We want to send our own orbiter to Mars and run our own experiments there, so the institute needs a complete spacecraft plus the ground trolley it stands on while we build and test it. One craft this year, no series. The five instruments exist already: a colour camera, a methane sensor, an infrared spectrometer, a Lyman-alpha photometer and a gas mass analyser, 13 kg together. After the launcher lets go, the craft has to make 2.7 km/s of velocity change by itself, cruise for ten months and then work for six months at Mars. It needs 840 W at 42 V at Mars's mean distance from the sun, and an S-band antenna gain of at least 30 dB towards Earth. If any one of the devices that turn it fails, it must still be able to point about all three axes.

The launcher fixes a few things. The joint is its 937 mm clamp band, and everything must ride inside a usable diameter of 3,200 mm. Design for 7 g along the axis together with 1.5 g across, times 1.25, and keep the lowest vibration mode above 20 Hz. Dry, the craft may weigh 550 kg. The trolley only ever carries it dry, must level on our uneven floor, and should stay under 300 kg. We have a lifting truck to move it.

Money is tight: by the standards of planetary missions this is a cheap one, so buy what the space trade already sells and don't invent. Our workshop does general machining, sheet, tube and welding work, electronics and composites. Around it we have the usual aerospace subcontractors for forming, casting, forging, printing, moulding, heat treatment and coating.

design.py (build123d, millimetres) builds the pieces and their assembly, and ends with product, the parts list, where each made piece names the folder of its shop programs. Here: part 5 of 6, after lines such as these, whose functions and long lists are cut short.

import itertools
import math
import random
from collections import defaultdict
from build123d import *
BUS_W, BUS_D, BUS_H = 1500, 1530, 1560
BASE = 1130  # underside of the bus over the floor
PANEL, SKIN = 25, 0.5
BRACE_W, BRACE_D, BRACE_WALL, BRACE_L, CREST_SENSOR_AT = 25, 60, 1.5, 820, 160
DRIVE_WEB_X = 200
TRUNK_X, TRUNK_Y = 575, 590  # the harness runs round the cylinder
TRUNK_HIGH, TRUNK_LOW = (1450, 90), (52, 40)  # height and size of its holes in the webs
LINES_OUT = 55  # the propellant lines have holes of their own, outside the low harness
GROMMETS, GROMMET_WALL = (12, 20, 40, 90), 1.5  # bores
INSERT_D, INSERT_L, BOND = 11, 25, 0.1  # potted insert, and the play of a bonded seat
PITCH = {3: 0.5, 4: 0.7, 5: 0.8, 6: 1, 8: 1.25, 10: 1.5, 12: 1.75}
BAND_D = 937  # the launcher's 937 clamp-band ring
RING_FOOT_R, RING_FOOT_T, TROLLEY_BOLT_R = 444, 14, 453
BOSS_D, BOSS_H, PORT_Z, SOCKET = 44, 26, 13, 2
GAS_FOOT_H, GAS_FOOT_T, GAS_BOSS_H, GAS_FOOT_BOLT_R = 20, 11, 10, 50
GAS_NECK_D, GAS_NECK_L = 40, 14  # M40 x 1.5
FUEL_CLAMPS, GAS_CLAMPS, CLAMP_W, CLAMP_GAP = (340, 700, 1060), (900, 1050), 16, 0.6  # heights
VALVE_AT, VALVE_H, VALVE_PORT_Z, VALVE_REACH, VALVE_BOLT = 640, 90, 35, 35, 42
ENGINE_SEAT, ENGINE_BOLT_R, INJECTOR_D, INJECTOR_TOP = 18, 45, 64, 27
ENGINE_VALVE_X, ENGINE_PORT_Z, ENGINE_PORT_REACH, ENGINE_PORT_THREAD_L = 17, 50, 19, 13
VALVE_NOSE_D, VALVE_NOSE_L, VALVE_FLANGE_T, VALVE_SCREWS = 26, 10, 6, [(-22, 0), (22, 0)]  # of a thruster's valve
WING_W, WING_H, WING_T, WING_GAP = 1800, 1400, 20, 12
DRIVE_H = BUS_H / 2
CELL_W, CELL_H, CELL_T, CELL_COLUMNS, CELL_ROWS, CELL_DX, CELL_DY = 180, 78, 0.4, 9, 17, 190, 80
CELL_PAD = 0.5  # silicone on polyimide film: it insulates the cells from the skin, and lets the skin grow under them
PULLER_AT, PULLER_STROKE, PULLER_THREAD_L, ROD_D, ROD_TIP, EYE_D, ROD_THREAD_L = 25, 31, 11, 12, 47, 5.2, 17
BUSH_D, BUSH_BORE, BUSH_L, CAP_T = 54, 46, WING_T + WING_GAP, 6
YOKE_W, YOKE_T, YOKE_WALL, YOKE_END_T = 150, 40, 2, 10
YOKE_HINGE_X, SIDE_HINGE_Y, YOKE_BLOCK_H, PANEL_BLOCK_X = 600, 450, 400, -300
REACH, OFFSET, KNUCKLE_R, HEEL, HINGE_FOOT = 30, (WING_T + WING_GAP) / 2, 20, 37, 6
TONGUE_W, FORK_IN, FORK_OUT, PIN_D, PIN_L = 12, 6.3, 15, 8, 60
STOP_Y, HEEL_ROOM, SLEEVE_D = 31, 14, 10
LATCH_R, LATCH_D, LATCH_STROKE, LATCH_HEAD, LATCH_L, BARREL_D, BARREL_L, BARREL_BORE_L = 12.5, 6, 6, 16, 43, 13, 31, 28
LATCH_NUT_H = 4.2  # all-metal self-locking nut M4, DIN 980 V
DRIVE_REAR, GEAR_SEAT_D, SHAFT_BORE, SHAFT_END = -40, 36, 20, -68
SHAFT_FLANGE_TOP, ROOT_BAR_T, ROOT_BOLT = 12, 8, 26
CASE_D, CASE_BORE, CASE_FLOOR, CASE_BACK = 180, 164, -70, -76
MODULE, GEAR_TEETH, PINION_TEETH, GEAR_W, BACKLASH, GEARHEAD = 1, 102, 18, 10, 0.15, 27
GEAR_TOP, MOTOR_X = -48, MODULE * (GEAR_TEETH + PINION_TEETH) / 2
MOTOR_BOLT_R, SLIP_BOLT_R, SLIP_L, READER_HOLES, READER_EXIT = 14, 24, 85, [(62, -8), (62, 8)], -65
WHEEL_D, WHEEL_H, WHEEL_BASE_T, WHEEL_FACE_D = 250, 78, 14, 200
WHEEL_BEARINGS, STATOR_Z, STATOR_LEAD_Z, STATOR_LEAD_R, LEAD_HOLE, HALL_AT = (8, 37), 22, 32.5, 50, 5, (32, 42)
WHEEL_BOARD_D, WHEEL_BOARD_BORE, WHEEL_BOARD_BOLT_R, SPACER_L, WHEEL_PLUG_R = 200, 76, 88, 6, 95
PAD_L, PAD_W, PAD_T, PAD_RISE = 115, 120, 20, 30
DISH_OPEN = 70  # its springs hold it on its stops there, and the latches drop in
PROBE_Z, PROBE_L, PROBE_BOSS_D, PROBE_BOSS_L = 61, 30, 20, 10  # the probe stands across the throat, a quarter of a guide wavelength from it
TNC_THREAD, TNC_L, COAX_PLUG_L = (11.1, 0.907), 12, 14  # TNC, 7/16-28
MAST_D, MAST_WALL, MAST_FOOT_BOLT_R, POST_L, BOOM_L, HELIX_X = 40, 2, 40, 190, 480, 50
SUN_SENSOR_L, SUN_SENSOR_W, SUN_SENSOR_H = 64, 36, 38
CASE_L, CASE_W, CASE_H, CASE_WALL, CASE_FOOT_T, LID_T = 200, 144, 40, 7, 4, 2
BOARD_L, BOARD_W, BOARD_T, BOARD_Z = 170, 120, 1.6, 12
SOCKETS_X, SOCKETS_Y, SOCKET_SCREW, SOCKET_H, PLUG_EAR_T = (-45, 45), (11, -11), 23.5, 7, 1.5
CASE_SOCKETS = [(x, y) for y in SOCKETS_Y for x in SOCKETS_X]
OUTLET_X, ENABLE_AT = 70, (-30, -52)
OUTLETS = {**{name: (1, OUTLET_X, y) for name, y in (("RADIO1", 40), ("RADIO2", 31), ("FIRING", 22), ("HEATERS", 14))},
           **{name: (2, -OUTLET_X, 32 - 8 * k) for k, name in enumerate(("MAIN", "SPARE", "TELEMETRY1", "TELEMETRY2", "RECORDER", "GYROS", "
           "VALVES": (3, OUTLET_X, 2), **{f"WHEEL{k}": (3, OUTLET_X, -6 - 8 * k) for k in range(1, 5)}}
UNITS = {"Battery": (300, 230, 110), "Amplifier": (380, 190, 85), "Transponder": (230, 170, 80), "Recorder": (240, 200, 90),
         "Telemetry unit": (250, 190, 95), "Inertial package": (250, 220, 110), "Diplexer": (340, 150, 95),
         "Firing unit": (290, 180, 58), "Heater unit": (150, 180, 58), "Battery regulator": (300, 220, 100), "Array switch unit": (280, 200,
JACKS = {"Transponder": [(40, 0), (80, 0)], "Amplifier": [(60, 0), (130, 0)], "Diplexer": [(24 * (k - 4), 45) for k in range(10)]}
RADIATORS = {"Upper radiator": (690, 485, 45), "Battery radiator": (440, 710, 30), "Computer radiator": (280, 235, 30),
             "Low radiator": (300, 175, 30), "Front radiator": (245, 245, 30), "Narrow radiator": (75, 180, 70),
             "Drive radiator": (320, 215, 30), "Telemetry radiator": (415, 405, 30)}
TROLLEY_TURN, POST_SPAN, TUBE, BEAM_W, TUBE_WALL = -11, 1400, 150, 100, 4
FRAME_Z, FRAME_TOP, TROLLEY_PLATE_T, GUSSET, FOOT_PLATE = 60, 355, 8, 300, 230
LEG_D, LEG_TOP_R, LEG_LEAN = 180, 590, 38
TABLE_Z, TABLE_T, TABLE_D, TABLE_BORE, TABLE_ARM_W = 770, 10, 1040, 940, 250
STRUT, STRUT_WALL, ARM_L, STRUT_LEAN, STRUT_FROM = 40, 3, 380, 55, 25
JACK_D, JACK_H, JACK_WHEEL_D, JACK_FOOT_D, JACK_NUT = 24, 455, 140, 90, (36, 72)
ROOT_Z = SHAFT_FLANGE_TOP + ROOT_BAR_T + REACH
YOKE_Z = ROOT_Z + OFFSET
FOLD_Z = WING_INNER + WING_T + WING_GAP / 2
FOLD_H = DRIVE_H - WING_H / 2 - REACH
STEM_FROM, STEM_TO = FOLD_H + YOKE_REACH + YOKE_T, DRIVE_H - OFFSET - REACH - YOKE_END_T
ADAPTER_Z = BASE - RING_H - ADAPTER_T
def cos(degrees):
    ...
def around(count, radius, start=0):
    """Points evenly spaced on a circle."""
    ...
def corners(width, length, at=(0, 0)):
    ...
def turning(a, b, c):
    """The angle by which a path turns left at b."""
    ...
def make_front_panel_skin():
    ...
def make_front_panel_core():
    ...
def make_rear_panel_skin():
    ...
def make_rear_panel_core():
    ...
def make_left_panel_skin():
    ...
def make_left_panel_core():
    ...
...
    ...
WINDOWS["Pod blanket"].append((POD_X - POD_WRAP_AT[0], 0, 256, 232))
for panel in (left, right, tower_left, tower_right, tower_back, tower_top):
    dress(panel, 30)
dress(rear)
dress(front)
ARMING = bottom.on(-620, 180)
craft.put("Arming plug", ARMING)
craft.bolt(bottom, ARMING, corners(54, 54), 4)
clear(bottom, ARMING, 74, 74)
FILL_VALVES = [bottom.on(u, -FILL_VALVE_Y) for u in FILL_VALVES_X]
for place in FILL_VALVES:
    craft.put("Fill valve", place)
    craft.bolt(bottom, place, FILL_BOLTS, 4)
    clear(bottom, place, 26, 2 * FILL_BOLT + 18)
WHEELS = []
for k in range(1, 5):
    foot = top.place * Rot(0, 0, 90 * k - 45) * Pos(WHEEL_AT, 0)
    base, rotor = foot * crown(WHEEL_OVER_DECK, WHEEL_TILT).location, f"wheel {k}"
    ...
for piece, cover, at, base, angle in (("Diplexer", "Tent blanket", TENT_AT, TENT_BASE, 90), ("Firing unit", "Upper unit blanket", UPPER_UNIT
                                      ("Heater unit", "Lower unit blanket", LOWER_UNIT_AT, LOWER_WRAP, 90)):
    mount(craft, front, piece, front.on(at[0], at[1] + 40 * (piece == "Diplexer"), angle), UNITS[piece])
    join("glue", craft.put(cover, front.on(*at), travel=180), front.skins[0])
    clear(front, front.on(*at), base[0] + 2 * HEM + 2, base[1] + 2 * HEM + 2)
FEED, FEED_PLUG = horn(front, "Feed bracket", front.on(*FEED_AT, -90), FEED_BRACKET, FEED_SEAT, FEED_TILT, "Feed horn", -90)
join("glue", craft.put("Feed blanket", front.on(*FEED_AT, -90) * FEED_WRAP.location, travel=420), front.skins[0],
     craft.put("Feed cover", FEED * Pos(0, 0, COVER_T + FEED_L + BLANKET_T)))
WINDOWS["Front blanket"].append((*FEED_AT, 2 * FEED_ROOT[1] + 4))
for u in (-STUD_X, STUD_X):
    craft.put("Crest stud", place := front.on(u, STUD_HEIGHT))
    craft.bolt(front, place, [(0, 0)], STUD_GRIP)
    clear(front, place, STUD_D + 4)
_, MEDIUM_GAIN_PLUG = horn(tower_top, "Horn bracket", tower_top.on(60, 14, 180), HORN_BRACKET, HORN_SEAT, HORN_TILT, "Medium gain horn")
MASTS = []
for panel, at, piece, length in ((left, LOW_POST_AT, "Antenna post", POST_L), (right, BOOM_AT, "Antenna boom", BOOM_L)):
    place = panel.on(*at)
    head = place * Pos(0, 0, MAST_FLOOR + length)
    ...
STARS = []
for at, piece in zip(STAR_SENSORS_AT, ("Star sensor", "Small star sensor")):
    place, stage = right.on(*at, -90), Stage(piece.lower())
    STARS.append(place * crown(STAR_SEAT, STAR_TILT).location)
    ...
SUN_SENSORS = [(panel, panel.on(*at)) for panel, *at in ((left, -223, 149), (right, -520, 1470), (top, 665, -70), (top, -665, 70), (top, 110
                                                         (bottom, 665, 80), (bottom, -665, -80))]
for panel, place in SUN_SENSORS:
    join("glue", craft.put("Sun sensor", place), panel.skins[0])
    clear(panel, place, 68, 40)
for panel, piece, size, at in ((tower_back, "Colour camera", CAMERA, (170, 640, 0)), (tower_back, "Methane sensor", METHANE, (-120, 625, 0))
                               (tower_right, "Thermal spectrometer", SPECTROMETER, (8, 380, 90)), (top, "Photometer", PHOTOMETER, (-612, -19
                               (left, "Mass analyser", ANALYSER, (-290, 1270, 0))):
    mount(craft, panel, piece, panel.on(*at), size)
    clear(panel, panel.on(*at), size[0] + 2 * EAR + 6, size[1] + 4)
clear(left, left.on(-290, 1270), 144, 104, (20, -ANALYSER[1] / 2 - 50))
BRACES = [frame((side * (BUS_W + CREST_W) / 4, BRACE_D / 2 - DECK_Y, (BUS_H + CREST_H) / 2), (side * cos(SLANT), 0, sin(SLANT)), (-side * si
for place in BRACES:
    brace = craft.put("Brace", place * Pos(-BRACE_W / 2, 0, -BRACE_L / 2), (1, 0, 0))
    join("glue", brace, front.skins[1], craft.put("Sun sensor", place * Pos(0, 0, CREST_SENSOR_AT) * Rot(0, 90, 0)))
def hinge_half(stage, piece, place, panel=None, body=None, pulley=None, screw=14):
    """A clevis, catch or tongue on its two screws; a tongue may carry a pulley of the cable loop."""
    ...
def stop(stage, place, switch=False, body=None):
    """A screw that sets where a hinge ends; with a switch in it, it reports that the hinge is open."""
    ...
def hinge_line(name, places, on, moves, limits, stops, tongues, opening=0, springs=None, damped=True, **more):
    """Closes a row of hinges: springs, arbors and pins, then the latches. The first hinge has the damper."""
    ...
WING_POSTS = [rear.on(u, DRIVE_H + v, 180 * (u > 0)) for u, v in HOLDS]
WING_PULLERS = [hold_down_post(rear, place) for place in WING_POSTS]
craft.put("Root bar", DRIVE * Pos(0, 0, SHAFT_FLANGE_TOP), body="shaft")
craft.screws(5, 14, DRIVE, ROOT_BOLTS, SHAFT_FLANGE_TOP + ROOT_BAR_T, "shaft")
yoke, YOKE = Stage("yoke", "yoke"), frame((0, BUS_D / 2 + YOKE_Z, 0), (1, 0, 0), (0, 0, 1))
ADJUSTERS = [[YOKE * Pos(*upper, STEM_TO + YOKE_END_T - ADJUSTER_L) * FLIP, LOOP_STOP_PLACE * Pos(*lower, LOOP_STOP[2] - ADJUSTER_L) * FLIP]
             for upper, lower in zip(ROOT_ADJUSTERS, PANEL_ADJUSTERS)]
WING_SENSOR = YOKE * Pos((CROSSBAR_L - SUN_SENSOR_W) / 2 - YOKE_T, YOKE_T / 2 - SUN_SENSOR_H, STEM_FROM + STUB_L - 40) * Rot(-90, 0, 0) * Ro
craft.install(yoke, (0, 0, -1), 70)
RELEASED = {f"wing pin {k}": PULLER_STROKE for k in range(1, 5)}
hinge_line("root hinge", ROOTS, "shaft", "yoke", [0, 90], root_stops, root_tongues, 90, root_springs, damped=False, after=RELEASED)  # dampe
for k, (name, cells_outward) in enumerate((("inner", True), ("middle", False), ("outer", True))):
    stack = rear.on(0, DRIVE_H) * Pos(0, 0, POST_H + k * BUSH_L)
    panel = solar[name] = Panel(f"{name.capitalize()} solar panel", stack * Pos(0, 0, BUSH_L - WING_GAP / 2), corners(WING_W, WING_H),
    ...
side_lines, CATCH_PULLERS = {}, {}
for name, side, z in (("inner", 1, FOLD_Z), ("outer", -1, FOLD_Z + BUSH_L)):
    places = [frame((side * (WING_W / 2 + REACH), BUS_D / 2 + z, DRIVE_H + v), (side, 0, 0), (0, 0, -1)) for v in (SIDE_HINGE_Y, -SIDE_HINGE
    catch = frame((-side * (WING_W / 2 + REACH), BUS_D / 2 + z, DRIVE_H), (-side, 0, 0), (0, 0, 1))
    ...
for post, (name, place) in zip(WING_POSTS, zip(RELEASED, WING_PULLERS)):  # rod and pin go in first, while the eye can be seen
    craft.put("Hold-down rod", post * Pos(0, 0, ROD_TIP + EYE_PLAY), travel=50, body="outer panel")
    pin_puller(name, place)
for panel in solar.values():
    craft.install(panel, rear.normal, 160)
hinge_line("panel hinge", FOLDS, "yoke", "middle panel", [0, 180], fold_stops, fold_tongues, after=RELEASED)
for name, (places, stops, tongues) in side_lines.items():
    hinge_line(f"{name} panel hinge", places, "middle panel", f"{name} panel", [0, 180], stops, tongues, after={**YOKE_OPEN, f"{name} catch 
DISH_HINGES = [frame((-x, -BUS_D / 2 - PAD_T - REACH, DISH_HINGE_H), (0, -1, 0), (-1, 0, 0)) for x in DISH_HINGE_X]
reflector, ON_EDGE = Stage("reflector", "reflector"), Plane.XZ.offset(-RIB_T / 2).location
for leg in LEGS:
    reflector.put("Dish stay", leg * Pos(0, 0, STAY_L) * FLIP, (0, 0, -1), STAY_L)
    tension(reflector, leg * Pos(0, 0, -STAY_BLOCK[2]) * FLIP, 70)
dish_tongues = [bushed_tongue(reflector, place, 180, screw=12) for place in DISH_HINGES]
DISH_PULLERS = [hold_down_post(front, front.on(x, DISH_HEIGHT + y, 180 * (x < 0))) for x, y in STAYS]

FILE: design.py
for place in DISH_HINGES:
    pad = place * hinge_back(REACH + PAD_T).location * Pos(-OFFSET, 0)
    craft.put("Hinge pad", pad * Pos(0, 0, PAD_T) * PAD_FACE.location.inverse(), (0, 1, 0))
    craft.bolt(front, pad, PAD_BOLTS, PAD_T)
    clear(front, pad, PAD_W + 4, PAD_L + 4, PAD_AT)
    hinge_half(craft, "Clevis", place)
dish_stops = [stop(craft, place, k == 1) for k, place in enumerate(DISH_HINGES)]
dish_springs = [craft.put("Reflector spring", place, (1, 0, 0)) for place in DISH_HINGES]
craft.install(reflector, (0, -1, 0), 100)
hinge_line("reflector hinge", DISH_HINGES, "bus", "reflector", [-DISH_OPEN, 0], dish_stops, dish_tongues, 180, dish_springs)

# Trolley
trolley, TROLLEY, half = Stage("trolley"), Rot(0, 0, TROLLEY_TURN), POST_SPAN / 2
CORNERS = [TROLLEY * Rot(0, 0, 90 * k) for k in range(4)]
posts = [trolley.put("Trolley post", CORNERS[0] * Pos(half, -half, FRAME_Z))]
trolley.step(others := [trolley.copy("Trolley post", corner * Pos(half, -half, FRAME_Z)) for corner in CORNERS[1:]], [0, 0, 1], 60)
posts += others
legs = []
for k, corner in enumerate(CORNERS):
    beam = trolley.put("Trolley beam", corner * Pos(TUBE / 2 - half, -half, FRAME_TOP - TUBE / 2) * Rot(0, 90, 0), (-1, 0, 0), 200)
    join("weld", beam, posts[k], posts[k - 1])
for post, corner in zip(posts, CORNERS):
    inset, beside_post = half - (GUSSET - FOOT_PLATE) / 2, corner * Pos(half + TUBE / 2 - STRUT, -half - (TUBE + STRUT) / 2, FRAME_Z)
    foot_plate = trolley.put("Foot plate", corner * Pos(half, -half, FRAME_Z - TROLLEY_PLATE_T), (0, 0, -1))
    upright = trolley.put("Jack upright", beside_post * Pos(STRUT / 2, 0), (0, -1, 0))
    arm = trolley.put("Jack arm", beside_post * Pos(0, 0, STRUT / 2) * Rot(0, -90, 0), (0, -1, 0))
    strut = trolley.put("Jack strut", beside_post * Pos(STRUT_FROM + STRUT - ARM_L, 0, STRUT) * Rot(0, 0, 180) * Rot(0, -STRUT_LEAN, 0), (0, 1, 0))
    jack = beside_post * Pos(-ARM_L - JACK_NUT[0] / 2, 0, -FRAME_Z) * Rot(0, 0, 90)
    gusset = trolley.put("Gusset", corner * Pos(inset, -inset, FRAME_TOP))
    legs.append(trolley.put("Trolley leg", corner * Rot(0, 0, -45) * Pos(LEG_TOP_R, 0, TABLE_Z) * Rot(0, -LEG_LEAN, 0) * Pos(0, 0, -LEG_L)))
    join("weld", post, foot_plate, upright, gusset)
    join("weld", upright, arm, strut)
    join("weld", arm, strut, trolley.put("Jack nut", jack * Pos(0, 0, FRAME_Z), (0, 0, -1), 100))
    join("weld", gusset, legs[-1])
    # The spindle turns in its nut to level the trolley, and in its foot; it is drawn fixed
    join("snap", trolley.put("Jack spindle", jack, travel=120), trolley.put("Jack foot", jack, (0, 0, -1), 30))
table, drum = trolley.put("Trolley table", TROLLEY * Pos(0, 0, TABLE_Z)), trolley.put("Adapter drum", Pos(0, 0, TABLE_Z + TABLE_T))
join("weld", table, drum, *legs)
join("weld", drum, trolley.put("Adapter flange", Pos(0, 0, ADAPTER_Z)))
craft.install(trolley, (0, 0, -1), 450)
craft.screws(8, 25, Pos(0, 0, ADAPTER_Z) * FLIP, TROLLEY_BOLTS)

# ---------------------------------------------------------------- harness
#
# Rails; each cable holds its feed and its return, and a lead of more than 7.5 A takes several poles of its plug
#   Array, 47 V at the new cells, 3 x 7 A at Mars and 3 x 18 A near Earth: cell strings > terminal blocks > slip ring > array switch unit, which passes 25 A at most > power unit.
#     Each panel's feed and return are wires of their own, of 2.5 mm2 on the panels and 2 mm2 in the yoke's harness, and each has two rings of the slip ring.
#   Battery, 28 to 42 V 25 A: battery, with its own fuse > arming plug > battery regulator > power unit.
#   Bus, 28 to 42 V: a fused outlet of the power unit for each amplifier (15 A at 28 V), computer, telemetry unit and star sensor, and for recorder, gyros, diplexer and heaters.
#     Instruments draw from the recorder, transponders from their telemetry unit; every board makes its own 5 V.
#   Wheels, 4 x 2.7 A peak: a switch of the power unit, and a fuse for each wheel.
#   Valves and wing motor, 8 A peak: a second switch and a fuse > drive unit, which has a fuse for each group of valves.
#   Firing, 28 V 5 A pulses: power unit > arming plug > firing unit.
# Data bus: one pair from the main computer to the spare, which both end it. It is looped through the plug of every unit between them, so that either computer commands them all.
# Drivers and inputs
#   Wing motor, 2 x 0.4 A: two H-bridges of the drive unit. Its two encoder readers: the drive unit's inputs.
#   Wheels: three half bridges on each wheel board, which reads its motor's Hall sensors; a branch of the data bus from the drive unit's plug.
#   Valves, to 0.72 A a coil: 18 low-side switches of the drive unit, for 8 thrusters, 2 coils of each engine valve, and the opening and closing coils of 3 latch valves.
#   Pin pullers and the regulator's pyro valve: firing unit, on a command from the data bus; those of the catches through the slip ring.
#   Ten sun sensors, four stop switches and two separation switches: the computers, which share them by a strap; those on the wing through the slip ring.
#   Instruments: recorder. The heater unit's foil heaters and their leads are not drawn
# Radio: transponder > amplifier > diplexer > antennas, and back from the diplexer to each transponder's receiver.
# Stop circuit: pulling the arming plug cuts off battery and firing rail; each computer has its own line to the power unit, by which it opens both switches.

POWER, SIGNAL, COAX, FIRING, LINE = "#e0741a plastic", "white plastic", "#b98a4e plastic", "#d8c020 plastic", "titanium"
CROSSINGS, BEND = defaultdict(list), 4.5  # bend radius in diameters
OUTER_PANELS = (front, rear, left, right, top, bottom, tower_left, tower_right, tower_back, tower_top)


def at(place, x=0, y=0, z=0):
    return Vector(spot(place, x, y, z))


def lay(d, finish, *route):
    """A cable along corners, which it rounds. A body's name in the route holds for the corners after it."""
    body, bodies, points = "bus", [], []
    for item in route:
        if isinstance(item, str):
            body = item
        else:
            bodies.append(body)
            points.append(item)
    legs = [b - a for a, b in zip(points, points[1:])]
    room = [leg.length * (0.98 if k in (0, len(legs) - 1) else 0.49) for k, leg in enumerate(legs)]
    through = [(bodies[0], points[0], legs[0])]
    for k, (before, after) in enumerate(zip(legs, legs[1:])):
        if (angle := before.get_angle(after)) > 1:
            cut = min(BEND * d * math.tan(math.radians(angle / 2)) + 1, *room[k:k + 2])
            through += [(bodies[k + 1], points[k + 1] + leg.normalized() * reach, leg) for leg, reach in ((before, -cut), (after, cut))]
    through.append((bodies[-1], points[-1], legs[-1]))
    CABLES.append({"d": d, "finish": finish, "through": [[name, [round(v, 2) for v in p], [round(v, 3) for v in leg.normalized()]] for name, p, leg in through]})
    for panel in OUTER_PANELS:
        (u0, u1), (v0, v1) = ((min(c), max(c)) for c in zip(*panel.shape))
        local = [Vector(panel.local(p)) + (0, 0, PANEL / 2) for p in points]
        for a, b in zip(local, local[1:]):
            if a.Z * b.Z < 0 and u0 < (p := a + (b - a) * a.Z / (a.Z - b.Z)).X < u1 and v0 < p.Y < v1:
                CROSSINGS[panel].append((p.X, p.Y, d + PANEL * math.tan(math.radians(min((b - a).get_angle(Vector(0, 0, s)) for s in (1, -1))))))


def lanes(trunk, pitch, radius, shift=0):
    """Places side by side in the webs' holes, as (outward, height)."""
    grid = [(pitch * (i + j % 2 / 2), pitch * j * cos(30)) for i in range(-5, 6) for j in range(-5, 6)]
    return itertools.cycle([(shift + out, BASE + trunk[0] + up) for out, up in grid if math.hypot(out, up) <= radius and out <= 12])


HIGH, LOW, LINES = lanes(TRUNK_HIGH, 7, 36), lanes(TRUNK_LOW, 5, 13), lanes(TRUNK_LOW, 6.5, 13, LINES_OUT)


def loom(d, finish, start, end, trunk=HIGH):
    """Joins two tails, which end inside the bus: by risers to the trunk, and the short way round the cylinder."""
    out, height = next(trunk)
    x, y = TRUNK_X + out, TRUNK_Y + out
    ends = [Vector(tail[-1].X, tail[-1].Y, tail[-1].Z or height) for tail in (start, end)]
    feet = [Vector(math.copysign(x, p.X), max(-y, min(p.Y, y)), p.Z) if abs(p.X) / x > abs(p.Y) / y else Vector(max(-x, min(p.X, x)), math.copysign(y, p.Y), p.Z) for p in ends]
    sweep = lambda p: turning((-feet[0].X, -feet[0].Y), (0, 0), tuple(p)[:2])
    between = lambda points: [p for p in points if 0 < sweep(p) / (sweep(feet[1]) or 1) < 1]
    gates = [Vector(*p, height) for g in (-45, 45) for p in ((x, g), (-x, g), (g, -y), (DRIVE_WEB_X + g, y), (g - DRIVE_WEB_X, y))]
    if not (gates := between(gates)):
        height = feet[1].Z
    ring_way = sorted(gates + between([Vector(*p, height) for p in corners(2 * x, 2 * y)]), key=lambda p: abs(sweep(p)))
    route = [ends[0], feet[0], Vector(feet[0].X, feet[0].Y, height), *ring_way, Vector(feet[1].X, feet[1].Y, height), feet[1], ends[1]]
    k = 1
    while k < len(route) - 1:
        if min((route[k] - route[k + side]).length for side in (-1, 1)) < 2 * BEND * d and all(route[k] is not gate for gate in gates):
            del route[k]
            k = 0
        k += 1
    lay(d, finish, *start[:-1], *route, *end[-2::-1])


def inward(panel, *points):
    """A tail that goes on square through a panel; under a deck it ends at the trunk's height."""
    u, v, _ = panel.local(points[-1])
    inside = at(panel.place, u, v, -PANEL - 35)
    return [*points, Vector(inside.X, inside.Y, 0) if panel in (top, bottom) else inside]


TAKEN = defaultdict(int)

def socket(name, k, panel=None, aside=None):
    """The tail from socket k of a unit; of a unit outside, over its side and through its panel."""
    place, pin = SOCKETS[name][k], TAKEN[name, k]
    TAKEN[name, k] += 1
    if not pin:
        plugs, screws = PLUGS[name]
        plugs.append(craft.copy("D plug", place))
        screws += [craft.copy("Screw M3x6", place * Pos(x, y, PLUG_EAR_T)) for x, y in jack_posts([(0, 0)])]
    x = 4.5 * ((pin % 7 + 1) // 2) * (-1) ** pin
    if not panel:
        return [at(place, x), at(place, x, 0, 30)]
    return inward(panel, at(place, x), at(place, x, 0, 24), at(place, x + aside[0], aside[1], 24))


def wrapped_socket(piece, k):
    return socket(piece + "-1", k, front, (0, -UNITS[piece][1] / 2 - 20))


def coax(name, k):
    """The tail from coaxial jack k of a unit; of the diplexer, over its side and through the front panel."""
    place = COAX_PLUGS[name][k]
    if name != "Diplexer-1":
        return [at(place), at(place, z=30)]
    return inward(front, at(place), at(place, z=20), at(place, 0, 50, 20))


def star_pin(k, x):
    return inward(right, at(STARS[k], 0, x), at(STARS[k], 0, x, -35))


def arming_pin(k):
    return inward(bottom, at(ARMING, *around(4, 9)[k]))


# Power
slip_lead = [at(SLIP, 0, 18, -55), at(SLIP, 0, 110, -55)]
loom(6, POWER, slip_lead, socket("Array switch unit-1", 0))
loom(6, POWER, socket("Array switch unit-1", 1), socket("power unit", 0))
loom(6, POWER, socket("Battery-1", 0), arming_pin(0), LOW)
loom(6, POWER, arming_pin(1), socket("Battery regulator-1", 0), LOW)
loom(6, POWER, socket("Battery regulator-1", 1), socket("power unit", 0))
loom(4, FIRING, socket("power unit", 1), arming_pin(2), LOW)
loom(4, FIRING, arming_pin(3), wrapped_socket("Firing unit", 0), LOW)
for name in ("Amplifier-1", "Amplifier-2"):
    loom(6, POWER, socket("power unit", 1), socket(name, 0))
loom(4, POWER, socket("power unit", 1), wrapped_socket("Heater unit", 0))
for tail in (*[socket(name, 0) for name in ("main computer", "spare computer", "Telemetry unit-1", "Telemetry unit-2", "Recorder-1", "Inertial package-1")],
             star_pin(0, 0), star_pin(1, 0), wrapped_socket("Diplexer", 0)):
    loom(4, POWER, socket("power unit", 2), tail)
loom(5, POWER, socket("power unit", 3), socket("drive unit", 0))
PINS_Z, PADS_Z = -2 * SOCKET_H, BOARD_Z + BOARD_T - CASE_H - LID_T - SOCKET_H
for place in (*SOCKETS["main computer"], *SOCKETS["spare computer"], *SOCKETS["drive unit"]):
    lay(5, SIGNAL, at(place, z=PINS_Z), at(place, z=PADS_Z))


def board_lead(d, k, pin, pad, leg=7):
    """Inside the power unit: from the pins of socket k down to the board."""
    x, y = (a - b for a, b in zip(pad, CASE_SOCKETS[k]))
    lay(d, POWER, *[at(SOCKETS["power unit"][k], *p) for p in ((*pin, PINS_Z), (*pin, PINS_Z - leg), (x, y, PADS_Z + leg), (x, y, PADS_Z))])


for side, hole in zip((-1, 1), SUPPLY_HOLES):  # feed and return, each a PTFE wire of 6 mm2
    board_lead(4, 0, (5 * side, 0), hole, 6)
for name, (k, x, y) in {"ENABLE": (0, *ENABLE_AT), **OUTLETS}.items():
    if name in OUTLET_HOLES:  # feed and return, each a PTFE wire of 1.5 mm2
        for side, hole in zip((1, -1), OUTLET_HOLES[name]):
            board_lead(2.4, k, (y / 3, 1.4 * side), hole)
    else:
        board_lead(2, k, (y / 3, 0), (x, y))

# Data bus, stop circuit and sensors
inside, outside = (lambda name, k=0: lambda _: socket(name, k)), (lambda piece: lambda _: wrapped_socket(piece, 0))
DATA_BUS = [inside("main computer"), inside("drive unit"), inside("Recorder-1"), outside("Firing unit"), outside("Heater unit"), inside("Inertial package-1"),
            inside("Battery regulator-1", 1), outside("Diplexer"), lambda x: star_pin(0, x), lambda x: star_pin(1, x), inside("Amplifier-2"), inside("Amplifier-1"),
            inside("Telemetry unit-1"), inside("Array switch unit-1", 1), inside("Telemetry unit-2"), inside("spare computer")]
for a, b in zip(DATA_BUS, DATA_BUS[1:]):
    loom(3, SIGNAL, b(-6), a(6))
for name in ("main computer", "spare computer"):
    loom(3, SIGNAL, socket(name, 0), socket("power unit", 0))
loom(6, SIGNAL, socket("main computer", 3), socket("spare computer", 3))
loom(3, SIGNAL, socket("Battery-1", 1), socket("Battery regulator-1", 0))
for k, z in ((1, -45), (2, -25)):
    loom(3, SIGNAL, [at(SLIP, 8, 16, z), at(SLIP, 8, 110, z)], socket("main computer", k))
for place, lead in zip(SEPARATION_SWITCHES, SEPARATION_LEADS):
    hole = BUS * lead.location
    loom(3, SIGNAL, inward(bottom, at(place, z=-10), at(hole, z=TROLLEY_BOLT_R - BAND_D / 2), at(hole, z=55)), socket("spare computer", 2), LOW)
loom(3, FIRING, [at(SLIP, -8, 16, -35), at(SLIP, -8, 110, -35)], wrapped_socket("Firing unit", 1))
for panel, place in SUN_SENSORS:
    loom(3, SIGNAL, inward(panel, at(place)), socket("main computer" if panel in (top, bottom) else "spare computer", 1), LOW if panel is bottom else HIGH)
for place in BRACES:
    back = way(place, 0, 1, 0)[1] * (BRACE_D / 2 + 3)
    loom(3, SIGNAL, inward(top, at(place, 12, math.copysign(18, back), CREST_SENSOR_AT), at(place, 12, back + math.copysign(10, back), CREST_SENSOR_AT),
                           at(place, -BRACE_W / 2, back, CREST_SENSOR_AT - 70), at(place, -BRACE_W / 2, back, 200 - BRACE_L / 2)), socket("spare computer", 1))
FOLD_SWITCH, *SIDE_SWITCHES, DISH_SWITCH = PLACES["Stop switch"]
loom(3, SIGNAL, inward(front, at(DISH_SWITCH, z=-10)), socket("spare computer", 2), LOW)
for piece, panel, aside in (("Colour camera", tower_back, (0, -CAMERA[1] / 2 - 15)), ("Methane sensor", tower_back, (0, -METHANE[1] / 2 - 15)),
                            ("Thermal spectrometer", tower_right, (-SPECTROMETER[0] / 2, 0)), ("Photometer", top, (0, -PHOTOMETER[1] / 2 - 15)),
                            ("Mass analyser", left, (-ANALYSER[0] / 2, 0))):
    tail = socket(piece + "-1", 0, panel, aside)
    loom(4, SIGNAL, tail if panel in (top, left) else inward(top, *tail), socket("Recorder-1", 1))

# Radio
for k in (1, 2):
    loom(4, SIGNAL, socket(f"Telemetry unit-{k}", 1), socket(f"Transponder-{k}", 0))
    loom(4, COAX, coax(f"Transponder-{k}", 0), coax(f"Amplifier-{k}", 0))
    loom(6, COAX, coax(f"Amplifier-{k}", 1), coax("Diplexer-1", k - 1))
    loom(4, COAX, coax("Diplexer-1", k + 1), coax(f"Transponder-{k}", 1))
*feed_lead, behind = inward(front, at(FEED_PLUG), at(FEED_PLUG, z=28))
over_horn = at(MEDIUM_GAIN_PLUG, z=28)
antennas = [(6, inward(top, *feed_lead, behind + (0, 60, 0))), (6, inward(top, at(MEDIUM_GAIN_PLUG), over_horn, over_horn + (65, 0, 0)))]
for panel, (place, length) in zip((left, right), MASTS):
    antennas += [(4, inward(panel, at(place, side * (HELIX_X - 18), 0, length + 22), at(place, side * 2.2, 0, length + 22))) for side in (-1, 1)]
for k, (d, tail) in enumerate(antennas, 4):
    loom(d, COAX, tail, coax("Diplexer-1", k))

# Drives
loom(4, POWER, [at(MOTOR, 0, 21.15, -70), at(MOTOR, 0, 90, -70)], socket("drive unit", 2))
for side, place in zip((1, -1), READERS):
    loom(3, SIGNAL, [at(place, 60, 0, -10), *[at(DRIVE, x, side * y, z) for x, y, z in ((0, 60, -30), (-45, 52, -30), (READER_EXIT, 2, -30), (READER_EXIT, 2, -130))]], socket("drive unit", 2))
for base in WHEELS:
    for d, finish, y, end in ((4, POWER, 3, socket("power unit", 3)), (3, SIGNAL, -3, socket("drive unit", 0))):
        loom(d, finish, inward(top, *[at(base, WHEEL_PLUG[0], WHEEL_PLUG[1] + y, z) for z in (-22, -45)]), end)
    lay(3, POWER, at(base, *WHEEL_PLUG, 12), at(base, *WHEEL_PLUG, WHEEL_BASE_T + SPACER_L))
    for d, finish, aside, (x, y) in ((2.5, POWER, -1, (0, STATOR_LEAD_R)), (1.5, SIGNAL, 1.3, HALL_AT)):
        lay(d, finish, *[at(base, *p, STATOR_LEAD_Z) for p in dict.fromkeys(((aside, 18.5), (aside, y), (x or aside, y)))], at(base, x or aside, y, WHEEL_BASE_T + SPACER_L + BOARD_T))
for k, place in enumerate(WING_PULLERS + DISH_PULLERS):
    tail = [at(place, z=66), at(place, z=84)]
    if k < len(WING_POSTS):
        tail = inward(rear, *tail, tail[1] + (0, 0, math.copysign(90, BASE + DRIVE_H - tail[1].Z)))
    else:
        *tail, behind = inward(front, *tail)
        tail = inward(top, *tail, behind + (0, 20, 0))
        WINDOWS["Crest blanket"].append((-behind.X, behind.Z - BASE, 14))
    loom(3, FIRING, tail, wrapped_socket("Firing unit", 1))
loom(3, FIRING, [at(GAS, z=GAS_TOP + 135), at(GAS, z=GAS_TOP + 180)], wrapped_socket("Firing unit", 1))

# Valves. The fill lines and the thrusters' propellant lines are bent by hand on the craft and tied to the deck; they are drawn like cables
for k, place in enumerate(LATCH_VALVES):
    valve = ENGINE * Rot(0, 0, 180 * k) * Pos(0, 0, INJECTOR_TOP)
    loom(3, POWER, [at(valve, ENGINE_VALVE_X, 14, 58), at(valve, ENGINE_VALVE_X, 38, 58), at(valve, 530, 38, 58)], socket("drive unit", 3), LOW)
    loom(3, POWER, [at(place, 0, -20, 62), at(place, 0, -80, 62)], socket("drive unit", 3), LOW)
    loom(4, LINE, [at(place, 0, 20, 62), at(place, 0, 80, 62)], inward(bottom, at(FILL_VALVES[1 - k])), LINES)
loom(3, POWER, [at(GAS, 0, 16, GAS_TOP + 120), at(GAS, 0, 70, GAS_TOP + 120)], socket("drive unit", 3))
loom(4, LINE, [at(GAS, 0, 20, GAS_TOP + 6), at(GAS, 0, 70, GAS_TOP + 6)], inward(bottom, at(FILL_VALVES[2])))
for pair in zip(THRUSTER_VALVES[::2], THRUSTER_VALVES[1::2]):
    inner, outer = sorted(pair, key=lambda place: abs(place.position.Y))
    toward = way(outer, 0, 1, 0)[1] * math.copysign(1, -outer.position.Y)
    for place in pair:
        loom(3, POWER, inward(bottom, at(place, z=86), at(place, z=100)), socket("drive unit", 1), LOW)
    for side, z, place in zip((1, -1), (25, 50), LATCH_VALVES):
        lay(4, LINE, at(outer, 0, 17 * toward, z), at(inner, 0, -17 * toward, z))
        loom(4, LINE, [at(place, VALVE_REACH, 0, VALVE_PORT_Z), at(place, VALVE_REACH + 30, 0, VALVE_PORT_Z)], inward(bottom, at(outer, 17 * side, 0, z), at(outer, 45 * side, 0, z)), LINES)


# The wing's harness crosses each hinge along its axis, where it only twists
def wing(x, height, out):
    return Vector(x, BUS_D / 2 + out, BASE + height)


ROOT_H, ROTOR_TOP, NOTCH_Z, BEHIND_YOKE = DRIVE_H - OFFSET, CASE_BACK + 20.1, SHAFT_FLANGE_TOP + ROOT_BAR_T / 2, YOKE_Z - YOKE_T / 2 - 5
BLOCK_X, BLOCK_HALF = -YOKE_W / 2 - TERMINAL_BLOCK[2] / 2, TERMINAL_BLOCK[0] / 2
MIDDLE_Z, BLOCK_H, STRING_H = FOLD_Z + OFFSET, FOLD_H + REACH - TERMINAL_BLOCK[2] / 2, DRIVE_H - CELL_ROWS // 2 * CELL_DY - CELL_H / 2 + 12
STRING_X, WING_HARNESS_D, RETURN_BESIDE = CELL_COLUMNS // 2 * CELL_DX, 7, 3
lay(WING_HARNESS_D, POWER, "shaft", wing(0, DRIVE_H + 3, ROTOR_TOP), *[wing(0, DRIVE_H + h, NOTCH_Z) for h in (3, -45, -90)], wing(-170, DRIVE_H - 90, NOTCH_Z + 12),
    wing(-170, ROOT_H, ROOT_Z), "yoke", wing(-290, ROOT_H, ROOT_Z), wing(-290, ROOT_H - 90, YOKE_Z), wing(BLOCK_X, ROOT_H - 230, YOKE_Z), wing(BLOCK_X, YOKE_BLOCK_H + BLOCK_HALF, YOKE_Z))
lay(WING_HARNESS_D, POWER, "yoke", *[wing(BLOCK_X, h, z) for h, z in ((YOKE_BLOCK_H - BLOCK_HALF, YOKE_Z), (STEM_FROM + 110, YOKE_Z), (STEM_FROM + 25, BEHIND_YOKE), (FOLD_H, BEHIND_YOKE), (FOLD_H, FOLD_Z))],
    "middle panel", wing(PANEL_BLOCK_X + 110, FOLD_H, FOLD_Z), wing(PANEL_BLOCK_X + 60, BLOCK_H, MIDDLE_Z), wing(PANEL_BLOCK_X + BLOCK_HALF, BLOCK_H, MIDDLE_Z))
over_crossbar = [wing(YOKE_HINGE_X, STEM_FROM + 20, out) for out in (FOLD_Z - STOP_Y, BEHIND_YOKE)]
for drop, start in ((22, [at(WING_SENSOR, -SUN_SENSOR_L / 2, 0, 5)]), (14, [at(FOLD_SWITCH, z=-10), *over_crossbar])):
    lay(3, SIGNAL, "yoke", *start, wing(start[-1].X, STEM_FROM - drop, BEHIND_YOKE), wing(BLOCK_X - 40, STEM_FROM - drop, BEHIND_YOKE),
        wing(BLOCK_X - 40, YOKE_BLOCK_H - drop, YOKE_Z), wing(BLOCK_X - TERMINAL_BLOCK[2] / 2, YOKE_BLOCK_H - drop, YOKE_Z))


def from_block(x, out):
    """From the middle panel's terminal block round the panel's edge, onto one of its faces."""
    edge = MIDDLE_Z + math.copysign(TERMINAL_BLOCK[1] / 2, out - MIDDLE_Z)
    return ["middle panel", wing(PANEL_BLOCK_X + x, BLOCK_H - 3, edge), wing(PANEL_BLOCK_X + x, BLOCK_H - 3, out)]


ON_CELLS = CELL_PAD + CELL_T + 1.5
ON_INNER, ON_MIDDLE, ON_OUTER = FOLD_Z - WING_GAP / 2 + ON_CELLS, FOLD_Z + WING_GAP / 2 - ON_CELLS, FOLD_Z + 2 * BUSH_L - WING_GAP / 2 + ON_CELLS
EDGE_X, RUN_H = WING_W / 2 + REACH, STRING_H - 18
for aside in (0, RETURN_BESIDE):  # each panel's feed, and its return beside it
    run, edge, over, end, back = RUN_H - aside, EDGE_X + aside, STRING_H + 110 + aside, -STRING_X - 40 - aside, EDGE_X - 60 - aside
    lay(3, POWER, *from_block(aside, FOLD_Z), wing(PANEL_BLOCK_X + aside, STRING_H + 25 + aside, FOLD_Z), wing(end, STRING_H + 25 + aside, ON_MIDDLE),
        wing(end, STRING_H - aside, ON_MIDDLE), wing(STRING_X, STRING_H - aside, ON_MIDDLE))
    lay(3, POWER, *from_block(15 + aside, FOLD_Z), wing(PANEL_BLOCK_X + 15 + aside, run, FOLD_Z), wing(edge, run, FOLD_Z), "inner panel", wing(edge, over, FOLD_Z),
        wing(back, over, ON_INNER), wing(back, STRING_H + aside, ON_INNER), wing(-STRING_X, STRING_H + aside, ON_INNER))
    lay(3, POWER, *from_block(-15 - aside, FOLD_Z + BUSH_L), wing(PANEL_BLOCK_X - 15 - aside, run, FOLD_Z + BUSH_L), wing(-edge, run, FOLD_Z + BUSH_L), "outer panel", wing(-edge, over, FOLD_Z + BUSH_L),
        wing(-edge, over, ON_OUTER), wing(-back, over, ON_OUTER), wing(-back, STRING_H + aside, ON_OUTER), wing(STRING_X, STRING_H + aside, ON_OUTER))
for place in SIDE_SWITCHES:
    start, turn_in = at(place, z=-10), at(place, z=-35)
    out, x = MIDDLE_Z + math.copysign(OFFSET, start.X), math.copysign(25, start.X)
    lay(3, SIGNAL, *from_block(x, out), wing(PANEL_BLOCK_X + x, RUN_H + 8, out), wing(turn_in.X, RUN_H + 8, out), turn_in, start)
for place in CATCH_PULLERS.values():
    start, turn_in = at(place, z=66), at(place, z=100)
    out, x, lane = start.Y - BUS_D / 2, math.copysign(7, start.X), math.copysign(WING_W / 2 - 12, start.X)
    lay(3, FIRING, *from_block(x, out), wing(PANEL_BLOCK_X + x, RUN_H + 4, out), wing(lane, RUN_H + 4, out), Vector(lane, start.Y, turn_in.Z), turn_in, start)

# The closed loop that opens the middle panel in step with the yoke: two steel wires in sheaths. Their turns round the pulleys are not drawn
for side, (upper, lower) in zip((-1, 1), ADJUSTERS):
    start, end, aside, behind = at(upper, z=2), at(lower, z=2), PANEL_LOOP_X + 8 + 4 * side, BEHIND_YOKE - 6 + 3 * side
    lay(1.5, "stainless steel", "shaft", Vector(start.X, start.Y, BASE + ROOT_H), "yoke", start)
    lay(3, "black plastic", "yoke", start, start - (0, 0, 60), wing(aside, ROOT_H - 260, YOKE_Z + 5 * side), wing(aside, STEM_FROM + 130, YOKE_Z + 5 * side),
        wing(aside, STEM_FROM + 40, behind), Vector(end.X, BUS_D / 2 + behind, end.Z), end)
    lay(1.5, "stainless steel", "yoke", end, "middle panel", Vector(end.X, BUS_D / 2 + FOLD_Z, end.Z))

# Cables that pass a panel close together share one grommet, and one hole in its blanket
for panel, crossings in CROSSINGS.items():
    groups = []
    for crossing in crossings:
        near = [group for group in groups if any(math.dist(crossing[:2], other[:2]) < 22 for other in group)]
        groups = [group for group in groups if group not in near] + [sum(near, [crossing])]
    for group in groups:
        u, v = (round((min(c) + max(c)) / 2) for c in list(zip(*group))[:2])
        bore = min(size for size in GROMMETS if size / 2 > max(math.dist((u, v), c[:2]) + c[2] / 2 for c in group) + 1)
        if not any(math.dist((u, v), hole[:2]) < hole[2] / 2 for hole in panel.holes):
            panel.grommet(u, v, bore)
            WINDOWS[panel.blanket].append((u, v, bore + 6))

# ---------------------------------------------------------------- the product

SHEET, PLATE, SECTION, TITANIUM, STAINLESS, STEEL = "aluminium 5052-H32", "aluminium 6061-T6", "aluminium 6063-T6", "titanium grade 2", "stainless steel 304", "mild steel S235"
GOLD, WHITE, BLACK, ORANGE, GREEN, GREY = "gold", "white paint", "black paint", "#e0741a paint", "#8fa3a0 paint", "#8d8f94 paint"


def made(material, finish, *names):
    return {name: {"folder": name.lower().replace(" ", "_").replace("-", "_"), "material": material, "finish": finish} for name in names}


def bought(what, material, finish, grams, *threads):
    return {"bought": what, "material": material, "finish": finish, "grams": grams, **({"threads": list(threads)} if threads else {})}


def thread(male, d, z0, z1, pitch=None, at=(0, 0)):
    return {"male": male, "d": d, "pitch": pitch or PITCH[d], "from": [*at, z0], "to": [*at, z1]}


def planned(name, *threads):
    PIECES[name]["threads"] = list(threads)


PIECES = {
    **made(SHEET, "aluminium", *[f"{name} skin" for name in PANELS if "solar" not in name and "panel" not in name], "Radial cleat", "Drive cleat", "Engine mount", "Gas tank stay",
           "Girth saddle", "Dome saddle"),
    **made(SHEET, BLACK, *[f"{name} skin" for name in PANELS if "solar" not in name and "panel" in name], "Thrust cylinder", "Wheel cover"),
    **made(SHEET, "#6f787c paint", *[f"{name} skin" for name in PANELS if "solar" in name]),
    **made(SHEET, GOLD, "Pod bracket", "Feed bracket", "Horn bracket", "Feed horn", "Medium gain horn", "Star sensor bracket"),
    **made(SHEET, ORANGE, "Wheel bracket"),
    **made(SHEET, "#e6d7a0 paint", "Wheel face"),
    **made(SHEET, WHITE, *RADIATORS, "Pod shield", "Instrument shade"),
    **made(SHEET, GREY, "Dish", "Dish rib", "Dish spoke", "Lower dish spoke", "Cross rib", "Lower cross rib", "Neck truss"),
    **made(PLATE, "aluminium", "Launcher ring"),  # a seamless forging of the plates' alloy
    **made(SECTION, "aluminium", "Deck ring", "Yoke stem", "Yoke crossbar", "Yoke stub"),
    **made(SECTION, GREY, "Dish beam"),
    **made(SECTION, GOLD, "Brace", "Antenna post", "Antenna boom"),
    **made(PLATE, "aluminium", "Drive housing", "Gear case", "Root bar", "Yoke end", "Loop stop", "Hold-down bush", "Hold-down cap",
           "Wheel base", "Bearing cap", "Dish stay", "Stay foot", "Hinge block", "Hoist block", "Crest stud"),
    **made(PLATE, GREY, "Stay block", "Stay tube", "Stay bridge"),
    **made(PLATE, GOLD, "Hold-down post", "Hinge pad", "Mast foot", "Mast head", "Probe boss"),
    **made(PLATE, "black anodised aluminium", "Avionics case", "Avionics lid"),
    **made("aluminium 7075-T6", "hard anodised aluminium", "Clevis", "Yoke clevis", "Catch", "Tongue"),
    **made(TITANIUM, "titanium", "Tank dome", "Tank girth", "Skirt hoop", "Tank lug", "Outlet boss", "Inlet boss", "Gas tank foot", "Fuel pipe", "Oxidiser pipe", "Engine pipe",
           "Lower gas pipe", "Upper gas pipe", "Vent pipe", "Outlet pipe", "Inlet pipe", "Tank vane", "Injector", "Hold-down rod"),
    **made(TITANIUM, GOLD, "Nozzle", "Heat shield"),
    **made(STAINLESS, "stainless steel", "Wing shaft", "Wheel shaft", "Flywheel", "Flywheel spacer", "Bearing spacer", "Root pulley", "Panel pulley"),
    **made("alloy steel 42CrMo4", "blackened steel", "Wing gear", "Pinion", "Latch barrel"),
    **made("stainless steel 420", "stainless steel", "Latch pin"),
    **made("stainless spring steel 301", "stainless steel", "Panel spring", "Root spring", "Reflector spring"),
    **made("PTFE", "white plastic", "Spring arbor"),
    **made("PC", "#f09018 plastic", "Feed cover"),
    **made("FR4", "green", "Wheel board", "Computer board", "Drive board", "Power board"),
    **made("fabric", GOLD, *SURFACES),
    **made(STEEL, GREEN, "Trolley post", "Trolley beam", "Trolley leg", "Gusset", "Foot plate", "Trolley table", "Adapter drum", "Adapter flange"),
    **made(STEEL, BLACK, "Jack upright", "Jack arm", "Jack strut"),
    **{f"{name} core": bought(f"aluminium honeycomb 5056, 4.8 mm cell, {panel.thickness - 2 * SKIN:g} thick, cut to outline", "aluminium", "#b9a46a paint", panel.grams())
       for name, panel in PANELS.items()},
    **{name: {"bought": "ISO4762 " + name.split()[-1]} for name in PLACES if name.startswith("Screw")},
    "Set screw M3x4": {"bought": "ISO4026 M3x4"},
    "Nut M8": {"bought": "ISO4032 M8"},
    # The hinges' stop screws and latch nuts ride through the launch with no load on them, so they lock themselves.
    "Set screw M5x10": bought("self-locking set screw M5 x 10, flat point, with a locking patch to DIN 267-28", "steel", "blackened steel", 1, thread(True, 5, -10, 0)),
    "Nut M4": bought("all-metal self-locking nut M4, DIN 980 V", "stainless steel", "stainless steel", 1, thread(False, 4, 0, LATCH_NUT_H)),
    "Insert": bought("potted sandwich insert M5 x 25, NAS1833 type", "aluminium", "aluminium", 6, thread(False, 5, -INSERT_L, 0)),
    "Spool": bought("potted sandwich insert 5.5 x 25, plain bore, NAS1834 type", "aluminium", "aluminium", 5),
    "Sleeve": bought("round threaded spacer M5, 10 x 38", "aluminium", "aluminium", 6, thread(False, 5, 0, YOKE_T - YOKE_WALL)),
    "Clinch nut": bought("self-clinching nut M5 for a hole of 6.4", "stainless steel", "stainless steel", 1, thread(False, 5, -0.9, 2)),
    "Mirror radiator": bought("field of optical solar reflector tiles, 1280 x 720, on their adhesive", "glass", "silver", 420),
    "Helium tank": bought("helium tank 67 L, 240 bar, carbon-wrapped titanium liner", "carbon fibre", "black plastic", 12500,
                          thread(True, 16, 2 - GAS_FOOT_H, 0, 1.5), thread(False, 16, GAS_L - BOSS_H, GAS_L, 1.5), thread(True, GAS_NECK_D, GAS_L - GAS_NECK_L, GAS_L, 1.5)),
    "Neck nut": bought("slotted lock nut KM8, M40 x 1.5", "steel", "steel", 85, thread(False, GAS_NECK_D, -9, 0, 1.5)),
    "Screen trap": bought("surface-tension propellant trap, 2 L, with a wall of 30 micron screen", "titanium", "titanium", 520),
    "Stand-off": bought("heat-break spacer 10 x 5.3 x 15, titanium grade 5", "titanium", "titanium", 4),
    **{name: bought(f"half of a pipe clamp for {len(runs)} x {d} mm, with bonding foot", "aluminium", "aluminium", 40,
                    *[thread(False, 4, -CLAMP_T, -CLAMP_GAP / 2, at=p) for p in clamp_screws(name)]) for name, (d, runs) in CLAMPS.items()},
    **{name + " cap": bought(f"cap of a pipe clamp for {len(runs)} x {d} mm", "aluminium", "aluminium", 10) for name, (d, runs) in CLAMPS.items()},
    "Fill valve": bought("fill and drain valve with cap, 310 bar", "titanium", "titanium", 90),
    "Chamber": bought("silicide-coated niobium thrust chamber for 440 N, with titanium weld rings", "titanium and niobium", "titanium", 1600),
    "Thruster": bought("silicide-coated niobium chamber and nozzle for 22 N, M12", "niobium", GOLD, 300, thread(True, 12, -15, -6, 1.75)),
    "Cell string": bought("row of 17 triple-junction solar cell modules with cover glass, on 0.5 silicone and polyimide film, 47 V 38 W", "glass", "#1b3296 paint", 555),
    "Short cell string": bought("row of 15 triple-junction solar cell modules with cover glass, on 0.5 silicone and polyimide film, 47 V 33 W", "glass", "#1b3296 paint", 495),
    "Regulator": bought("helium regulator 240 to 17 bar, two in series, with filter, pyro valve and latch valve (28 to 42 V, 2 x 88 ohm), "
                        "and on each outlet check valves, a burst disc and a relief valve for 21 bar", "titanium", "titanium", 3400, thread(True, 16, -14, 0, 1.5)),
    "Latch valve": bought("propellant latch valve with filter, opening and closing coil of 88 ohm, 28 to 42 V pulse", "titanium", GOLD, 1100),
    "Engine valve": bought("dual-coil solenoid propellant valve with titanium body and inlet stub and a face seal, 2 x 58 ohm, 28 to 42 V 30 W", "titanium", "titanium", 320,
                           thread(True, 10, -10, 0)),
    "Thruster valve": bought("bipropellant solenoid valve and injector for a 22 N thruster, with flange, heat break and metal seal, 118 ohm, 28 to 42 V 15 W", "titanium", "titanium", 450,
                             thread(False, 12, -VALVE_NOSE_L, 18 - VALVE_NOSE_L), *[thread(False, 4, 0, VALVE_FLANGE_T, at=p) for p in VALVE_SCREWS]),
    **dict.fromkeys(("Drive bearing outer ring", "Drive bearing inner ring"), bought("ball bearing 6908, 40 x 62 x 12, open, with vacuum grease", "bearing steel", "ground steel", 56)),
    "Drive wave spring": bought("wave spring washer for bearing 6908, 61.5 x 54, 4 free, 300 N at 2", "spring steel", "blackened steel", 4),
    "Wheel bearing outer ring": bought(WHEEL_BEARING := "ball bearing 6000, 10 x 26 x 8, open, with vacuum grease", "bearing steel", "ground steel", 13),
    "Wheel bearing inner ring": bought(WHEEL_BEARING, "bearing steel", "ground steel", 6),
    "Wing motor": bought(WING_MOTOR := f"vacuum-rated NEMA 17 stepper motor with two windings and vacuum-greased planetary gearbox {GEARHEAD}:1, keyed shaft, 28 V 0.4 A, 6 N m", "steel", BLACK, 520,
                         *[thread(False, 3, -7, 0, at=p) for p in around(4, MOTOR_BOLT_R, 45)]),
    "Wing motor shaft": bought(WING_MOTOR, "steel", "steel", 15),
    "Slip ring": bought(SLIP_RING := "vacuum-rated capsule slip ring, 12 rings of 10 A and 16 of 2 A", "aluminium", "black anodised aluminium", 230),
    "Slip ring rotor": bought(SLIP_RING, "steel", "steel", 45),
    "Encoder ring": bought("magnetic encoder ring 68, bore 36, absolute, with zero mark", "steel", "steel", 145),
    "Encoder reader": bought("absolute encoder reader with Hall zero sensor, 5 V 30 mA", "aluminium", "black anodised aluminium", 45, *[thread(False, 3, -7, 0, at=p) for p in READER_HOLES]),
    "Lock nut": bought("slotted lock nut KM7, M35 x 1.5", "steel", "steel", 55, thread(False, 35, -8, 0, 1.5)),
    "Key": bought("parallel key DIN 6885 A 6 x 6 x 14", "steel", "steel", 4),
    "Hinge bush": bought("wrapped dry bush 8 x 10 x 12, PTFE lined", "steel", "bronze", 3),
    "Shoulder screw": bought("shoulder screw 8 x 60, M6, ISO 7379", "stainless steel", "stainless steel", 30, thread(True, 6, -11, 0)),
    **dict.fromkeys(("Latch spring", "Open latch spring"), bought("compression spring 0.5 x 5.5 x 24 free, 11 coils, 0.4 N/mm", "stainless steel", "stainless steel", 0.3)),
    "Disc spring": bought("disc spring DIN 2093 A 16, 16 x 8.2 x 0.9, 1.25 free", "spring steel", "blackened steel", 1),
    "Damper": bought(DAMPER := "viscous rotary damper 19 x 34, hollow shaft 8.2, 5 N m s per radian", "stainless steel", "stainless steel", 45),
    "Damper arm": bought(DAMPER, "stainless steel", "stainless steel", 14),
    "Cable adjuster": bought("cable adjuster M6 x 12, self-locking", "stainless steel", "stainless steel", 4, thread(True, 6, -ADJUSTER_L, 0)),
    **dict.fromkeys(("Stop switch", "Separation switch"), bought("stop bolt M5 x 10 with a locking patch and a built-in switch, 28 V 20 mA", "stainless steel", "stainless steel", 2, thread(True, 5, -10, -0.5))),
    "Pin puller": bought(PULLER := "pyrotechnic pin puller actuator, hardened 5 mm pin, 2000 N, 28 V 5 A pulse", "titanium", GOLD, 95, thread(True, 10, -8.5, 0)),
    "Puller pin": bought(PULLER, "stainless steel", "stainless steel", 8),
    "Wheel stator": bought(WHEEL_MOTOR := "vacuum-rated frameless brushless motor 40 x 8, bore 17, 28 V, 0.1 N m, with Hall sensors", "laminated silicon steel", "copper", 61),
    "Wheel rotor": bought(WHEEL_MOTOR, "steel ring with neodymium magnets", "nickel", 22),
    "Wave spring": bought("wave spring washer for bearing 6000, 25.8 x 21, 1.6 free", "spring steel", "blackened steel", 1),
    "Wheel seal": bought("O-ring 238 x 3", "rubber FKM", "black rubber", 10),
    "Wheel vent": bought("vent plug M8 with sintered filter, 10 micron", "stainless steel", "stainless steel", 5, thread(True, 8, 0, 8)),
    "Wheel plug": bought("circular connector M10, 8 poles, 3 A", "stainless steel", "stainless steel", 30, thread(True, 10, 0, 12)),
    "Spacer": bought("aluminium spacer 6 x 3.2 x 6", "aluminium", "aluminium", 0.4),
    "D socket": bought("D-sub socket, 25 poles of 7.5 A, panel mount", "steel", GOLD, 14),
    "Jack post": bought("D-sub jack post M3 x 5, 6 high", "stainless steel", "nickel", 0.8, thread(True, 3, -5, 0), thread(False, 3, SOCKET_H - 1 - POST_THREAD_L, SOCKET_H - 1)),
    "D plug": bought("D-sub plug with hood, 25 poles of 7.5 A", "aluminium", "nickel", 18),
    "Coax plug": bought("vented TNC plug, 50 ohm, 300 W at 2.3 GHz", "stainless steel", "nickel", 16, thread(False, TNC_THREAD[0], -8, 0, TNC_THREAD[1])),
    **{f"Grommet {bore}": bought(f"sleeve grommet, bore {bore}, {PANEL} long", "silicone rubber", "white rubber", round(0.15 * bore, 1)) for bore in GROMMETS},
    "Mast grommet": bought("sleeve grommet, bore 11, 6 long", "silicone rubber", "white rubber", 0.4),
    "Horn probe": bought("S-band coaxial probe, 50 ohm TNC, M12 x 1", "brass", GOLD, 35, thread(True, 12, -PROBE_BOSS_L, 0, 1),
                         thread(True, TNC_THREAD[0], PROBE_JACK - TNC_L, PROBE_JACK, TNC_THREAD[1])),
    "Helix antenna": bought("S-band helix antenna in its radome, 0 dB", "glass-fibre", WHITE, 140, thread(True, 8, -6, 0)),
    "Sun sensor": bought("coarse sun sensor head", "aluminium", GOLD, 120),
    "Star sensor": bought("star sensor with baffle, 28 to 42 V 12 W", "aluminium", GOLD, 4200, *[thread(False, 5, 0, 12, at=p) for p in STAR_BOLTS]),
    "Small star sensor": bought("micro star sensor with baffle, 28 to 42 V 6 W", "aluminium", GOLD, 2400, *[thread(False, 5, 0, 12, at=p) for p in STAR_BOLTS]),
    "Arming plug": bought("arming connector with its plug, 12 poles of 23 A", "aluminium", "#c0281e paint", 250),
    "Heat pipe": bought("ammonia heat pipe with two flanges, 24 x 30 x 1280", "aluminium", "aluminium", 720),
    "Battery": bought("lithium-ion battery 10S, 36 V 36 Ah, with fuse, protection and thermistor", "aluminium", BLACK, 14500),
    "Battery regulator": bought("battery charge and discharge regulator, main and spare, 42 V 25 A", "aluminium", BLACK, 8500),
    "Array switch unit": bought("solar array string switching regulator, 42 V 25 A, with three inputs of 20 A", "aluminium", BLACK, 7000),
    "Terminal block": bought("terminal junction block, 6 poles of 23 A and 12 of 5 A", "glass-fibre", "black plastic", 25),
    "Amplifier": bought("S-band travelling-wave amplifier 230 W with its supply, 28 to 42 V", "aluminium", "aluminium", 7500),
    "Transponder": bought("S-band coherent transponder, 28 to 42 V 20 W", "aluminium", BLACK, 3800),
    "Recorder": bought("solid-state recorder 16 + 16 Gb with data handling, 28 to 42 V 12 W", "aluminium", BLACK, 6000),
    "Telemetry unit": bought("command decoder and telemetry unit, 28 to 42 V 12 W", "aluminium", BLACK, 6500),
    "Inertial package": bought("gyro and accelerometer package, 28 to 42 V 35 W", "aluminium", BLACK, 8000),
    "Diplexer": bought("S-band diplexers and antenna switch for 230 W, 28 to 42 V", "aluminium", "aluminium", 5200),
    "Firing unit": bought("pyrotechnic firing unit with arming relays and command decoder, 28 to 42 V", "aluminium", BLACK, 4500),
    "Heater unit": bought("thermal control switching unit, 28 to 42 V", "aluminium", BLACK, 2600),
    "Colour camera": bought("Mars colour camera, 3 W", "aluminium", "#8a7a22 paint", 1270),
    "Methane sensor": bought("methane sensor, two infrared channels, 7.5 W", "aluminium", BLACK, 2940),
    "Thermal spectrometer": bought("thermal infrared imaging spectrometer, 6 W", "aluminium", BLACK, 3200),
    "Photometer": bought("Lyman-alpha photometer, 7 W", "aluminium", "#d8892a paint", 1970),
    "Mass analyser": bought("quadrupole neutral mass analyser, 29 W", "aluminium", GOLD, 3560),

    "Jack nut": bought("long hexagon nut M24, DIN 6334", "steel", BLACK, 400, thread(False, JACK_D, 0, JACK_NUT[1], 3)),
    "Jack spindle": bought("levelling spindle M24 with handwheel 140 and ball end, 20 kN", "steel", "blackened steel", 2500, thread(True, JACK_D, 30, JACK_H - 35, 3)),
    "Jack foot": bought("snap-on swivel foot 90", "steel", "blackened steel", 550),
}
for piece, (length, _, height) in UNIT_SIZES.items():
    posts, jacks = jack_posts(unit_sockets(length, JACKS.get(piece))), JACKS.get(piece, ())
    planned(piece, *[thread(False, 3, height + SOCKET_H - POST_THREAD_L, height + SOCKET_H, at=p) for p in posts],
            *[thread(True, TNC_THREAD[0], height, height + TNC_L, TNC_THREAD[1], p) for p in jacks])
planned("Probe boss", thread(False, 12, 0, PROBE_BOSS_L, 1))
planned("Gas tank foot", thread(False, 16, 0, GAS_FOOT_H, 1.5))
planned("Latch barrel", thread(True, 10, 0.6, BARREL_SEAT - 2, 1))
planned("Latch pin", thread(True, 4, LATCH_L - 8, LATCH_L))
for name in ("Clevis", "Yoke clevis"):
    planned(name, thread(False, 10, -FORK_OUT, -FORK_IN, 1, (0, LATCH_R)))
planned("Wing shaft", thread(True, 35, SHAFT_END, GEAR_TOP - GEAR_W - 1, 1.5))

SHOW = [{"move": {"reflector hinge": -DISH_OPEN}, "seconds": 1},
        {"move": {**RELEASED, "reflector hinge": 0}, "seconds": 1},
        {"move": {"root hinge": 90}, "seconds": 1.5},
        {"move": dict.fromkeys(CATCH_PULLERS, PULLER_STROKE), "seconds": 0.3},
        {"move": {"inner panel hinge": 180, "outer panel hinge": 180}, "seconds": 1.5},
        {"move": {"wing drive": 38, **{f"wheel {k}": 1440 for k in range(1, 5)}}, "seconds": 1},
        {"move": {"wing drive": -38, **{f"wheel {k}": 0 for k in range(1, 5)}}, "seconds": 1.5}]


def copies(name, piece):
    return [place * piece for place in PLACES[name]]


if __name__ == "__main__":
    assembly = Compound(children=[
        *copies("Front panel core", make_front_panel_core()),  # Front panel core
        *copies("Front panel skin", make_front_panel_skin()),  # Front panel skin
        *copies("Rear panel core", make_rear_panel_core()),  # Rear panel core
        *copies("Rear panel skin", make_rear_panel_skin()),  # Rear panel skin
        *copies("Left panel core", make_left_panel_core()),  # Left panel core
        *copies("Left panel skin", make_left_panel_skin()),  # Left panel skin
        *copies("Right panel core", make_right_panel_core()),  # Right panel core
        *copies("Right panel skin", make_right_panel_skin()),  # Right panel skin
        *copies("Top deck core", make_top_deck_core()),  # Top deck core
